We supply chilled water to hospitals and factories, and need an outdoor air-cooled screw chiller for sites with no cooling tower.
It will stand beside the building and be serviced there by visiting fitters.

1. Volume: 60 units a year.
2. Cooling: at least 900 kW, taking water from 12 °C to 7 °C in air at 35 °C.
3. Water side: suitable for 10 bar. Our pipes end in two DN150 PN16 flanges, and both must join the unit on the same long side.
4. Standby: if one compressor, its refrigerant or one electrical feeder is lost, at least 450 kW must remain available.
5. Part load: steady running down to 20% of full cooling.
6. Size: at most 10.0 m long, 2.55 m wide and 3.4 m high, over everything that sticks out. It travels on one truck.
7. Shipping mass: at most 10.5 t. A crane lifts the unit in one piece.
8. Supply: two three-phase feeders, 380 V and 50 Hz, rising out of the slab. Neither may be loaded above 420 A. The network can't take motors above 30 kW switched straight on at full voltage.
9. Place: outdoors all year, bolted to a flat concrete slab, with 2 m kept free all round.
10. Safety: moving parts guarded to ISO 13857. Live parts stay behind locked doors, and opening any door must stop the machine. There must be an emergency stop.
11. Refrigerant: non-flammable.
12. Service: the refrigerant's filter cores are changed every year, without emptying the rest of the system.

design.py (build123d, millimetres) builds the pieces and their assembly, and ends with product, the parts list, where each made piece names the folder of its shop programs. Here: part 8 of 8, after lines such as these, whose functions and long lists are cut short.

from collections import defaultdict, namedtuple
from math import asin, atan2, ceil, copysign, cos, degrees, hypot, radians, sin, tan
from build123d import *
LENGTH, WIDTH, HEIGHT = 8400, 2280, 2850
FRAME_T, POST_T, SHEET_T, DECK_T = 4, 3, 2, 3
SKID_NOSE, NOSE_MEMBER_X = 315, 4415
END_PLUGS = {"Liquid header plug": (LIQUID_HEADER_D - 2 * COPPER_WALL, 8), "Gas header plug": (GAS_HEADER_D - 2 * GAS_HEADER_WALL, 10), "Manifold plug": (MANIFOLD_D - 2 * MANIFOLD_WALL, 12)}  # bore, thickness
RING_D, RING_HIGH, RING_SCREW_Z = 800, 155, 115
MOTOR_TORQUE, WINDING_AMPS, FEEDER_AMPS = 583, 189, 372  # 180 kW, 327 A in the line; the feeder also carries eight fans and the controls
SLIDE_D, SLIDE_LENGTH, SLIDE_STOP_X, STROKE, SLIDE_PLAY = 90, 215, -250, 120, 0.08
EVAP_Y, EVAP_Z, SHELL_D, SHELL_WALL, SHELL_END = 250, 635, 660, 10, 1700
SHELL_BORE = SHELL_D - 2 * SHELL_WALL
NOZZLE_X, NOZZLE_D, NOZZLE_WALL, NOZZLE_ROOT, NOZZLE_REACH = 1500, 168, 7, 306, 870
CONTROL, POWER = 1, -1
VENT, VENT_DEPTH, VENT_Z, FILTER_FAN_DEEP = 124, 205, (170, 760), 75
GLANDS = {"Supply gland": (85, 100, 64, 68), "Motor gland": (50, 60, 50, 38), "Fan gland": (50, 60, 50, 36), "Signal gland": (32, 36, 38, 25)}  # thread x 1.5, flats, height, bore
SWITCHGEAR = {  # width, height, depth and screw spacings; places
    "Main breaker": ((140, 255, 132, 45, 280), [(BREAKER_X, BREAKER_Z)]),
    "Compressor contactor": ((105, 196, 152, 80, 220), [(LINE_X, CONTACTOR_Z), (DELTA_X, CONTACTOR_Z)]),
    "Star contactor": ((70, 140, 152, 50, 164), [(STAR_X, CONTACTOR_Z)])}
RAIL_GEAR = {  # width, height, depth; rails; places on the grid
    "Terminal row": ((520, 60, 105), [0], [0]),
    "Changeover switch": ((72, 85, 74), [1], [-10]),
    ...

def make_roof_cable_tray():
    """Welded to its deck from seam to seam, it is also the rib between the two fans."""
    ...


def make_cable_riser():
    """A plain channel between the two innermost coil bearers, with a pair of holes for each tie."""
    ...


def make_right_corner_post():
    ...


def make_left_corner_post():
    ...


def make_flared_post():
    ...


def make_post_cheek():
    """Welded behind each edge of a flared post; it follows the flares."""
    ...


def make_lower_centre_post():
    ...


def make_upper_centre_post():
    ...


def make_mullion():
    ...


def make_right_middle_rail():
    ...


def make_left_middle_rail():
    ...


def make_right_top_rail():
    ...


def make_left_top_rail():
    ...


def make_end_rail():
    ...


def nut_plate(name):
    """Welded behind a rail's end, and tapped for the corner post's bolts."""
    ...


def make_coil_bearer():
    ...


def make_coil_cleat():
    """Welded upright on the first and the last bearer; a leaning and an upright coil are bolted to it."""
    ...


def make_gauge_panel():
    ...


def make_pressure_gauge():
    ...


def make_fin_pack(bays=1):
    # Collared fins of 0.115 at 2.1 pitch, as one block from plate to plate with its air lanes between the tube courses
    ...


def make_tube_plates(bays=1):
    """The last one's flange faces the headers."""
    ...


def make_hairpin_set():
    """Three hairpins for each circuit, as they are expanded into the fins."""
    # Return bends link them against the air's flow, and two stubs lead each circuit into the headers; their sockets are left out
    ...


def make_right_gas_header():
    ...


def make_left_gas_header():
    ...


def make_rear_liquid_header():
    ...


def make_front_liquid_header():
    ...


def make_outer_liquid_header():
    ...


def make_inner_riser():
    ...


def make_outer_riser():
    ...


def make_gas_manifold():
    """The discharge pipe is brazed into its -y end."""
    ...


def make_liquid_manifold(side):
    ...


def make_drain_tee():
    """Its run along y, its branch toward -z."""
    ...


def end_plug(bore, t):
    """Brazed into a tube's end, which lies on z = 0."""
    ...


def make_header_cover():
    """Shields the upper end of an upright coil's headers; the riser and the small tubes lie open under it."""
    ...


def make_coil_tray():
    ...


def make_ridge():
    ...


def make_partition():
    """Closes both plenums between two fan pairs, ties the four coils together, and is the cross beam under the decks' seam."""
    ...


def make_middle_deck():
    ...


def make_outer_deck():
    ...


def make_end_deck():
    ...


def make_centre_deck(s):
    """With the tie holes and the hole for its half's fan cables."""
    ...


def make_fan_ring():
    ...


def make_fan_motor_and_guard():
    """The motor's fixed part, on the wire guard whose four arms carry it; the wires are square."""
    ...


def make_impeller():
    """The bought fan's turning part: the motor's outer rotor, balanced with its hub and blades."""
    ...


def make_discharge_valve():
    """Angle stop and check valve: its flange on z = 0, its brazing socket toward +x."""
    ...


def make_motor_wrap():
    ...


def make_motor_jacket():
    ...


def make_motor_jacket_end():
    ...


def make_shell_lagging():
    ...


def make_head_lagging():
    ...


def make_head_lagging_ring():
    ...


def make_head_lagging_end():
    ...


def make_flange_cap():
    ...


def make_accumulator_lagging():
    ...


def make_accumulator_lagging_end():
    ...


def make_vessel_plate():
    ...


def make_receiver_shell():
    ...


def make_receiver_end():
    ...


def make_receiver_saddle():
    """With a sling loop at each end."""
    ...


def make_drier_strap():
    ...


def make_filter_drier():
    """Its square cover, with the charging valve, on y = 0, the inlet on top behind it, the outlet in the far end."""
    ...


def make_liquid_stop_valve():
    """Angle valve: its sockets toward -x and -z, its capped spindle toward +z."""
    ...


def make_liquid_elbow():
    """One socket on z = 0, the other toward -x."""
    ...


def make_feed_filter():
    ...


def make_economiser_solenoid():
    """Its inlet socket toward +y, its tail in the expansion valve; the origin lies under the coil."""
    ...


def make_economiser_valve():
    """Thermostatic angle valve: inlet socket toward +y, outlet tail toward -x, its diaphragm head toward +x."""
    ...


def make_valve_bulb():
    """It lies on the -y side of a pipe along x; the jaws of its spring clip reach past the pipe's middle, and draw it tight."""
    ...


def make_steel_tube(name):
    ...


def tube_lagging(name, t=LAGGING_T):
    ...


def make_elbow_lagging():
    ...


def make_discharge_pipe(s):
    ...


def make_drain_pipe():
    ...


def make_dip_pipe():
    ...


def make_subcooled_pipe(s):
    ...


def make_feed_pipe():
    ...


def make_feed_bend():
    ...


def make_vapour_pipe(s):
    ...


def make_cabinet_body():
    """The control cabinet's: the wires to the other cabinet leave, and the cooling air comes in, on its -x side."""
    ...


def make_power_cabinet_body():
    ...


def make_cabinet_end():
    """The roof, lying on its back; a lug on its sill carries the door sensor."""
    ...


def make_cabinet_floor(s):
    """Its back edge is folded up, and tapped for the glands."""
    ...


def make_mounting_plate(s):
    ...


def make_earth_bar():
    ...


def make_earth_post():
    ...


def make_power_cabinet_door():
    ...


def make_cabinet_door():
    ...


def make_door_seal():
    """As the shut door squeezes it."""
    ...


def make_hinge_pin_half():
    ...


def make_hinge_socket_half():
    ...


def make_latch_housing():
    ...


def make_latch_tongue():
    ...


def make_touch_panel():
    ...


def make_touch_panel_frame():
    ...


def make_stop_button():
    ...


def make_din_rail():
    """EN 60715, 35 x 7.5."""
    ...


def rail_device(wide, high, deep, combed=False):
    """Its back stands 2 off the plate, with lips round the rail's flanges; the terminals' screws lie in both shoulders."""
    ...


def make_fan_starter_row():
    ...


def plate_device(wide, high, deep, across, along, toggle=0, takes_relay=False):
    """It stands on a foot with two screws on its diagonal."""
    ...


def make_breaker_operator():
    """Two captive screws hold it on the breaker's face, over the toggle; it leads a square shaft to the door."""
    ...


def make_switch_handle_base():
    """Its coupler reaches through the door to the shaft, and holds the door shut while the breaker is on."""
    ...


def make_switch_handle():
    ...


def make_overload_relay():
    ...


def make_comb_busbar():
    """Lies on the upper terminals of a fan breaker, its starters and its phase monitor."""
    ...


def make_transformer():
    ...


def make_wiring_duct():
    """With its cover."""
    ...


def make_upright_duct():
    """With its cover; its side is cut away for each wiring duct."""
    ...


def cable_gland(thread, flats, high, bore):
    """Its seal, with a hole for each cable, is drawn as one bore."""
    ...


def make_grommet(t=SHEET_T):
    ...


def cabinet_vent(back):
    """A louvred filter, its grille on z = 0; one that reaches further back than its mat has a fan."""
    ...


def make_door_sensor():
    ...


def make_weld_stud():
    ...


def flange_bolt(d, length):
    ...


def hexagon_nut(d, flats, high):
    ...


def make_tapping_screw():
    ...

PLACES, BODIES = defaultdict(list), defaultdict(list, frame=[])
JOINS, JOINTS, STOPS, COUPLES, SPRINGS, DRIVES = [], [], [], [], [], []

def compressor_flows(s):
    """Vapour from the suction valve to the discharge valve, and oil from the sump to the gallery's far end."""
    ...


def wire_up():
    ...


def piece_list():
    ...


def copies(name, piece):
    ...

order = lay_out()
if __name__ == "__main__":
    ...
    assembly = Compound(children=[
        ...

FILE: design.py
        *copies("Filter drier", make_filter_drier()),  # Filter drier
        *copies("Drier strap", make_drier_strap()),  # Drier strap
        *copies("Liquid stop valve", make_liquid_stop_valve()),  # Liquid stop valve
        *copies("Liquid elbow", make_liquid_elbow()),  # Liquid elbow
        *copies("Receiver shell", make_receiver_shell()),  # Receiver shell
        *copies("Receiver end", make_receiver_end()),  # Receiver end
        *copies("Receiver saddle", make_receiver_saddle()),  # Receiver saddle
        *copies("Dip pipe", make_dip_pipe()),  # Dip pipe
        *copies("Drain pipe", make_drain_pipe()),  # Drain pipe
        *copies("Economiser valve", make_economiser_valve()),  # Economiser valve
        *copies("Valve bulb", make_valve_bulb()),  # Valve bulb
        *copies("Feed pipe", make_feed_pipe()),  # Feed pipe
        *copies("Feed filter", make_feed_filter()),  # Feed filter
        *copies("Feed bend", make_feed_bend()),  # Feed bend
        *copies("Economiser solenoid", make_economiser_solenoid()),  # Economiser solenoid
        *copies("Right vapour pipe", make_vapour_pipe(1)),  # Right vapour pipe
        *copies("Right discharge pipe", make_discharge_pipe(1)),  # Right discharge pipe
        *copies("Discharge valve", make_discharge_valve()),  # Discharge valve
        *copies("Gas manifold", make_gas_manifold()),  # Gas manifold
        *copies("Manifold plug", end_plug(*END_PLUGS["Manifold plug"])),  # Manifold plug
        *copies("Liquid manifold", make_liquid_manifold(-1)),  # Liquid manifold
        *copies("Short liquid manifold", make_liquid_manifold(1)),  # Short liquid manifold
        *copies("Drain tee", make_drain_tee()),  # Drain tee
        *copies("Left suction main", make_steel_tube("Left suction main")),  # Left suction main
        *copies("Left suction main lagging", tube_lagging("Left suction main")),  # Left suction main lagging

        *copies("Left return main", make_steel_tube("Left return main")),  # Left return main
        *copies("Left return main lagging", tube_lagging("Left return main")),  # Left return main lagging
        *copies("Left subcooled pipe", make_subcooled_pipe(-1)),  # Left subcooled pipe
        *copies("Left vapour pipe", make_vapour_pipe(-1)),  # Left vapour pipe
        *copies("Left discharge pipe", make_discharge_pipe(-1)),  # Left discharge pipe
        *copies("Shell lagging", make_shell_lagging()),  # Shell lagging
        *copies("Head lagging", make_head_lagging()),  # Head lagging
        *copies("Head lagging ring", make_head_lagging_ring()),  # Head lagging ring
        *copies("Head lagging end", make_head_lagging_end()),  # Head lagging end
        *copies("Motor wrap", make_motor_wrap()),  # Motor wrap
        *copies("Motor jacket", make_motor_jacket()),  # Motor jacket
        *copies("Motor jacket end", make_motor_jacket_end()),  # Motor jacket end
        *copies("Accumulator lagging", make_accumulator_lagging()),  # Accumulator lagging
        *copies("Accumulator lagging end", make_accumulator_lagging_end()),  # Accumulator lagging end
        *copies("Elbow lagging", make_elbow_lagging()),  # Elbow lagging
        *copies("Flange cap", make_flange_cap()),  # Flange cap
        *copies("Vessel plate", make_vessel_plate()),  # Vessel plate
        *copies("Mullion", make_mullion()),  # Mullion
        *copies("Right middle rail", make_right_middle_rail()),  # Right middle rail
        *copies("Flared post", make_flared_post()),  # Flared post
        *copies("Post cheek", make_post_cheek()),  # Post cheek
        *copies("Right top rail", make_right_top_rail()),  # Right top rail
        *copies("Left middle rail", make_left_middle_rail()),  # Left middle rail
        *copies("Left top rail", make_left_top_rail()),  # Left top rail
        *copies("Lower centre post", make_lower_centre_post()),  # Lower centre post
        *copies("Upper centre post", make_upper_centre_post()),  # Upper centre post
        *copies("Coil bearer", make_coil_bearer()),  # Coil bearer
        *copies("Coil cleat", make_coil_cleat()),  # Coil cleat
        *copies("Middle nut plate", nut_plate("Middle nut plate")),  # Middle nut plate
        *copies("Top nut plate", nut_plate("Top nut plate")),  # Top nut plate
        *copies("End nut plate", nut_plate("End nut plate")),  # End nut plate
        *copies("Right corner post", make_right_corner_post()),  # Right corner post
        *copies("End rail", make_end_rail()),  # End rail
        *copies("Left corner post", make_left_corner_post()),  # Left corner post
        *copies("Gauge panel", make_gauge_panel()),  # Gauge panel
        *copies("Pressure gauge", make_pressure_gauge()),  # Pressure gauge
        *copies("Coil tray", make_coil_tray()),  # Coil tray
        *copies("Upright tube plates", make_tube_plates()),  # Upright tube plates
        *copies("Leaning tube plates", make_tube_plates(2)),  # Leaning tube plates
        *copies("Fin pack", make_fin_pack()),  # Fin pack
        *copies("Long fin pack", make_fin_pack(2)),  # Long fin pack
        *copies("Hairpin set", make_hairpin_set()),  # Hairpin set
        *copies("Coil bolt", flange_bolt(8, 16)),  # Coil bolt
        *copies("Right gas header", make_right_gas_header()),  # Right gas header
        *copies("Rear liquid header", make_rear_liquid_header()),  # Rear liquid header
        *copies("Inner riser", make_inner_riser()),  # Inner riser
        *copies("Gas header plug", end_plug(*END_PLUGS["Gas header plug"])),  # Gas header plug
        *copies("Liquid header plug", end_plug(*END_PLUGS["Liquid header plug"])),  # Liquid header plug
        *copies("Left gas header", make_left_gas_header()),  # Left gas header
        *copies("Front liquid header", make_front_liquid_header()),  # Front liquid header
        *copies("Outer liquid header", make_outer_liquid_header()),  # Outer liquid header
        *copies("Outer riser", make_outer_riser()),  # Outer riser
        *copies("Ridge", make_ridge()),  # Ridge
        *copies("Partition", make_partition()),  # Partition
        *copies("Tapping screw", make_tapping_screw()),  # Tapping screw
        *copies("Panel bolt", flange_bolt(6, 16)),  # Panel bolt
        *copies("Header cover", make_header_cover()),  # Header cover
        *copies("Cabinet body", make_cabinet_body()),  # Cabinet body
        *copies("Mounting plate", make_mounting_plate(CONTROL)),  # Mounting plate
        *copies("Cabinet end", make_cabinet_end()),  # Cabinet end
        *copies("Cabinet door", make_cabinet_door()),  # Cabinet door
        *copies("Cabinet floor", make_cabinet_floor(CONTROL)),  # Cabinet floor
        *copies("Power cabinet body", make_power_cabinet_body()),  # Power cabinet body
        *copies("Power cabinet floor", make_cabinet_floor(POWER)),  # Power cabinet floor
        *copies("Power mounting plate", make_mounting_plate(POWER)),  # Power mounting plate
        *copies("Power cabinet door", make_power_cabinet_door()),  # Power cabinet door
        *copies("Hinge pin half", make_hinge_pin_half()),  # Hinge pin half
        *copies("Hinge socket half", make_hinge_socket_half()),  # Hinge socket half
        *copies("Door seal", make_door_seal()),  # Door seal
        *copies("Latch housing", make_latch_housing()),  # Latch housing
        *copies("Stop button", make_stop_button()),  # Stop button
        *copies("Panel nut", hexagon_nut(22, 27, 3)),  # Panel nut
        *copies("Latch tongue", make_latch_tongue()),  # Latch tongue
        *copies("Touch panel", make_touch_panel()),  # Touch panel
        *copies("Touch panel frame", make_touch_panel_frame()),  # Touch panel frame
        *copies("Main breaker", plate_device(*SWITCHGEAR["Main breaker"][0], toggle=22)),  # Main breaker
        *copies("Breaker operator", make_breaker_operator()),  # Breaker operator
        *copies("Switch handle base", make_switch_handle_base()),  # Switch handle base
        *copies("Switch handle", make_switch_handle()),  # Switch handle
        *copies("Compressor contactor", plate_device(*SWITCHGEAR["Compressor contactor"][0], takes_relay=True)),  # Compressor contactor
        *copies("Star contactor", plate_device(*SWITCHGEAR["Star contactor"][0])),  # Star contactor
        *copies("Overload relay", make_overload_relay()),  # Overload relay
        *copies("Earth bar", make_earth_bar()),  # Earth bar
        *copies("Earth post", make_earth_post()),  # Earth post
        *copies("Earth bolt", flange_bolt(8, 20)),  # Earth bolt
        *copies("Weld stud", make_weld_stud()),  # Weld stud
        *copies("Nut M6", hexagon_nut(6, 10, 5.2)),  # Nut M6
        *copies("DIN rail", make_din_rail()),  # DIN rail
        *copies("Controller", rail_device(*RAIL_GEAR["Controller"][0])),  # Controller
        *copies("Valve driver", rail_device(*RAIL_GEAR["Valve driver"][0])),  # Valve driver
        *copies("Terminal row", rail_device(*RAIL_GEAR["Terminal row"][0])),  # Terminal row
        *copies("Fan starter row", make_fan_starter_row()),  # Fan starter row
        *copies("Power supply", rail_device(*RAIL_GEAR["Power supply"][0])),  # Power supply
        *copies("Changeover switch", rail_device(*RAIL_GEAR["Changeover switch"][0])),  # Changeover switch
        *copies("Coil fuse", rail_device(*RAIL_GEAR["Coil fuse"][0])),  # Coil fuse
        *copies("Heater trip", rail_device(*RAIL_GEAR["Heater trip"][0])),  # Heater trip
        *copies("Earth terminal", rail_device(*RAIL_GEAR["Earth terminal"][0])),  # Earth terminal
        *copies("Safety relay", rail_device(*RAIL_GEAR["Safety relay"][0])),  # Safety relay
        *copies("Fan breaker", rail_device(*RAIL_GEAR["Fan breaker"][0], combed=True)),  # Fan breaker
        *copies("Phase monitor", rail_device(*RAIL_GEAR["Phase monitor"][0], combed=True)),  # Phase monitor
        *copies("Comb busbar", make_comb_busbar()),  # Comb busbar
        *copies("Transformer", make_transformer()),  # Transformer
        *copies("Wiring duct", make_wiring_duct()),  # Wiring duct
        *copies("Upright duct", make_upright_duct()),  # Upright duct
        *copies("Door sensor", make_door_sensor()),  # Door sensor
        *copies("Grommet", make_grommet()),  # Grommet
        *copies("Deck grommet", make_grommet(DECK_T)),  # Deck grommet
        *copies("Gland nut", hexagon_nut(85, 100, 7)),  # Gland nut
        *copies("Filter fan", cabinet_vent(FILTER_FAN_DEEP)),  # Filter fan
        *copies("Outlet filter", cabinet_vent(18)),  # Outlet filter
        *copies("Supply gland", cable_gland(*GLANDS["Supply gland"])),  # Supply gland
        *copies("Motor gland", cable_gland(*GLANDS["Motor gland"])),  # Motor gland
        *copies("Fan gland", cable_gland(*GLANDS["Fan gland"])),  # Fan gland
        *copies("Signal gland", cable_gland(*GLANDS["Signal gland"])),  # Signal gland
        *copies("Fan ring", make_fan_ring()),  # Fan ring
        *copies("End deck", make_end_deck()),  # End deck
        *copies("Impeller", make_impeller()),  # Impeller
        *copies("Fan motor and guard", make_fan_motor_and_guard()),  # Fan motor and guard
        *copies("Middle deck", make_middle_deck()),  # Middle deck
        *copies("Outer deck", make_outer_deck()),  # Outer deck
        *copies("Right centre deck", make_centre_deck(1)),  # Right centre deck
        *copies("Left centre deck", make_centre_deck(-1)),  # Left centre deck
        *copies("Cable riser", make_cable_riser()),  # Cable riser
        *copies("Roof cable tray", make_roof_cable_tray()),  # Roof cable tray
    ])

    product = {
        "name": "Air-cooled screw chiller",
        "yearly": 60,
        "pieces": piece_list(),
        "bodies": BODIES,
        "joins": JOINS,
        "joints": JOINTS,
        "stops": STOPS,
        "couples": COUPLES,
        "springs": SPRINGS,
        "drives": DRIVES,
        "tools": [{"on": "Evaporator shell-1", "at": [0, EVAP_Y, EVAP_Z - SHELL_BORE / 2], "payload_kg": 980}],  # the water that it chills
        "fills": [{"in": f"Oil separator-{n}", "of": "polyolester oil", "litres": 20} for n in (1, 2)],
        "stands": False,
        "mounted": ["Front skid rail-1", "Rear skid rail-1"],  # ten M20 anchors hold them to the slab
        "tolerances": {"together": [["Main casing", "Discharge casing"]]},  # the dowels' holes are reamed through both once the rotor bores are in line
        "order": order,
        # Supplies: two feeders of 3 x 380 V, 372 A at most, each to its main breaker; 230 V 3.2 A from the transformer; 24 V 10 A from the power supply.
        # Transformer and power supply hang on the changeover switch, and are dead only when both main breakers are off.
        # In each circuit:
        #   compressor motor 180 kW 327 A: star-delta contactors and overload relay, 6 x 95 mm2; its thermistors: two pins in the terminal plate, to the motor protector
        #   contactor coils 230 V, 300 VA to close and 10 VA to hold: coil fuse and interposing relays, 1 mm2
        #   eight fans 2.4 kW 5 A: fan breaker, comb busbar and a starter each, 4 x 1.5
        #   oil heater 230 V 300 W: residual-current breaker, 3 x 1; the cabinet's filter fan: 0.75 mm2
        #   three capacity solenoids and the economiser's, 24 V 0.4 A: controller outputs, 2 x 0.75
        #   expansion valve: valve driver, 4 x 0.5 screened
        #   pressure transmitters and temperature probes: sensor inputs, 2 x 0.5 screened; oil level and flow switches: inputs, 2 x 0.75
        #   high-pressure switch and motor protector: in series with the interposing relays, 2 x 0.75 and 4 x 0.75; discharge probe: motor protector, 2 x 0.5 screened
        # The stop button and both door sensors trip the safety relay, which feeds the fan starters' coils (16 x 0.1 A) and the interposing relays (25 mA each).
        "harnesses": wire_up(),
        "show": [
            {"move": {**{f"fan {k}": 720 for k in range(1, 17)}, "male rotor 1": 2360, "male rotor 2": 2360, "slide valve 1": STROKE, "slide valve 2": STROKE}, "seconds": 4, "steady": True},
            {"move": {"main switch 1": 90, "main switch 2": 90, "latch 1": 90, "latch 2": 90, "slide valve 1": 0, "slide valve 2": 0}, "seconds": 0.8},
            {"move": {"door 1": 90, "door 2": 90}, "seconds": 1.5},
        ],
        "spec": {
            "size": [LENGTH + SKID_NOSE, WIDTH, HEIGHT + RING_HIGH + 7],
            "grams": 8900000,
            "volts": 380,
            "watts": 318000,
            "hot": {f"Oil heater-{n}": 70 for n in (1, 2)},
            "mates": [["Water flange-1", "PN16 flange 150"], ["Water flange-2", "PN16 flange 150"]],
            "work": [{"drive": f"slide valve {n}", "by": "fluid", "out": f"slide valve {n}", "travel": STROKE, "newtons": 3600, "rated": 5700} for n in (1, 2)],
            "loads": [{"in": "Evaporator shell-1", "bar": 10}, {"in": "Oil separator-1", "bar": 24}, {"in": "Receiver shell-1", "bar": 24},
                      {"in": "Right economiser shell-1", "bar": 24}, {"in": "Accumulator shell-1", "bar": 16}, {"joint": "male rotor 1", "newton_metres": MOTOR_TORQUE}],
            "flows": [{"of": "water", "bar": 10, "bore": 150, "in": [NOZZLE_X, EVAP_Y + NOZZLE_REACH - 30, EVAP_Z], "out": [-NOZZLE_X, EVAP_Y + NOZZLE_REACH - 30, EVAP_Z]},
                      *compressor_flows(1)],
        },
    }
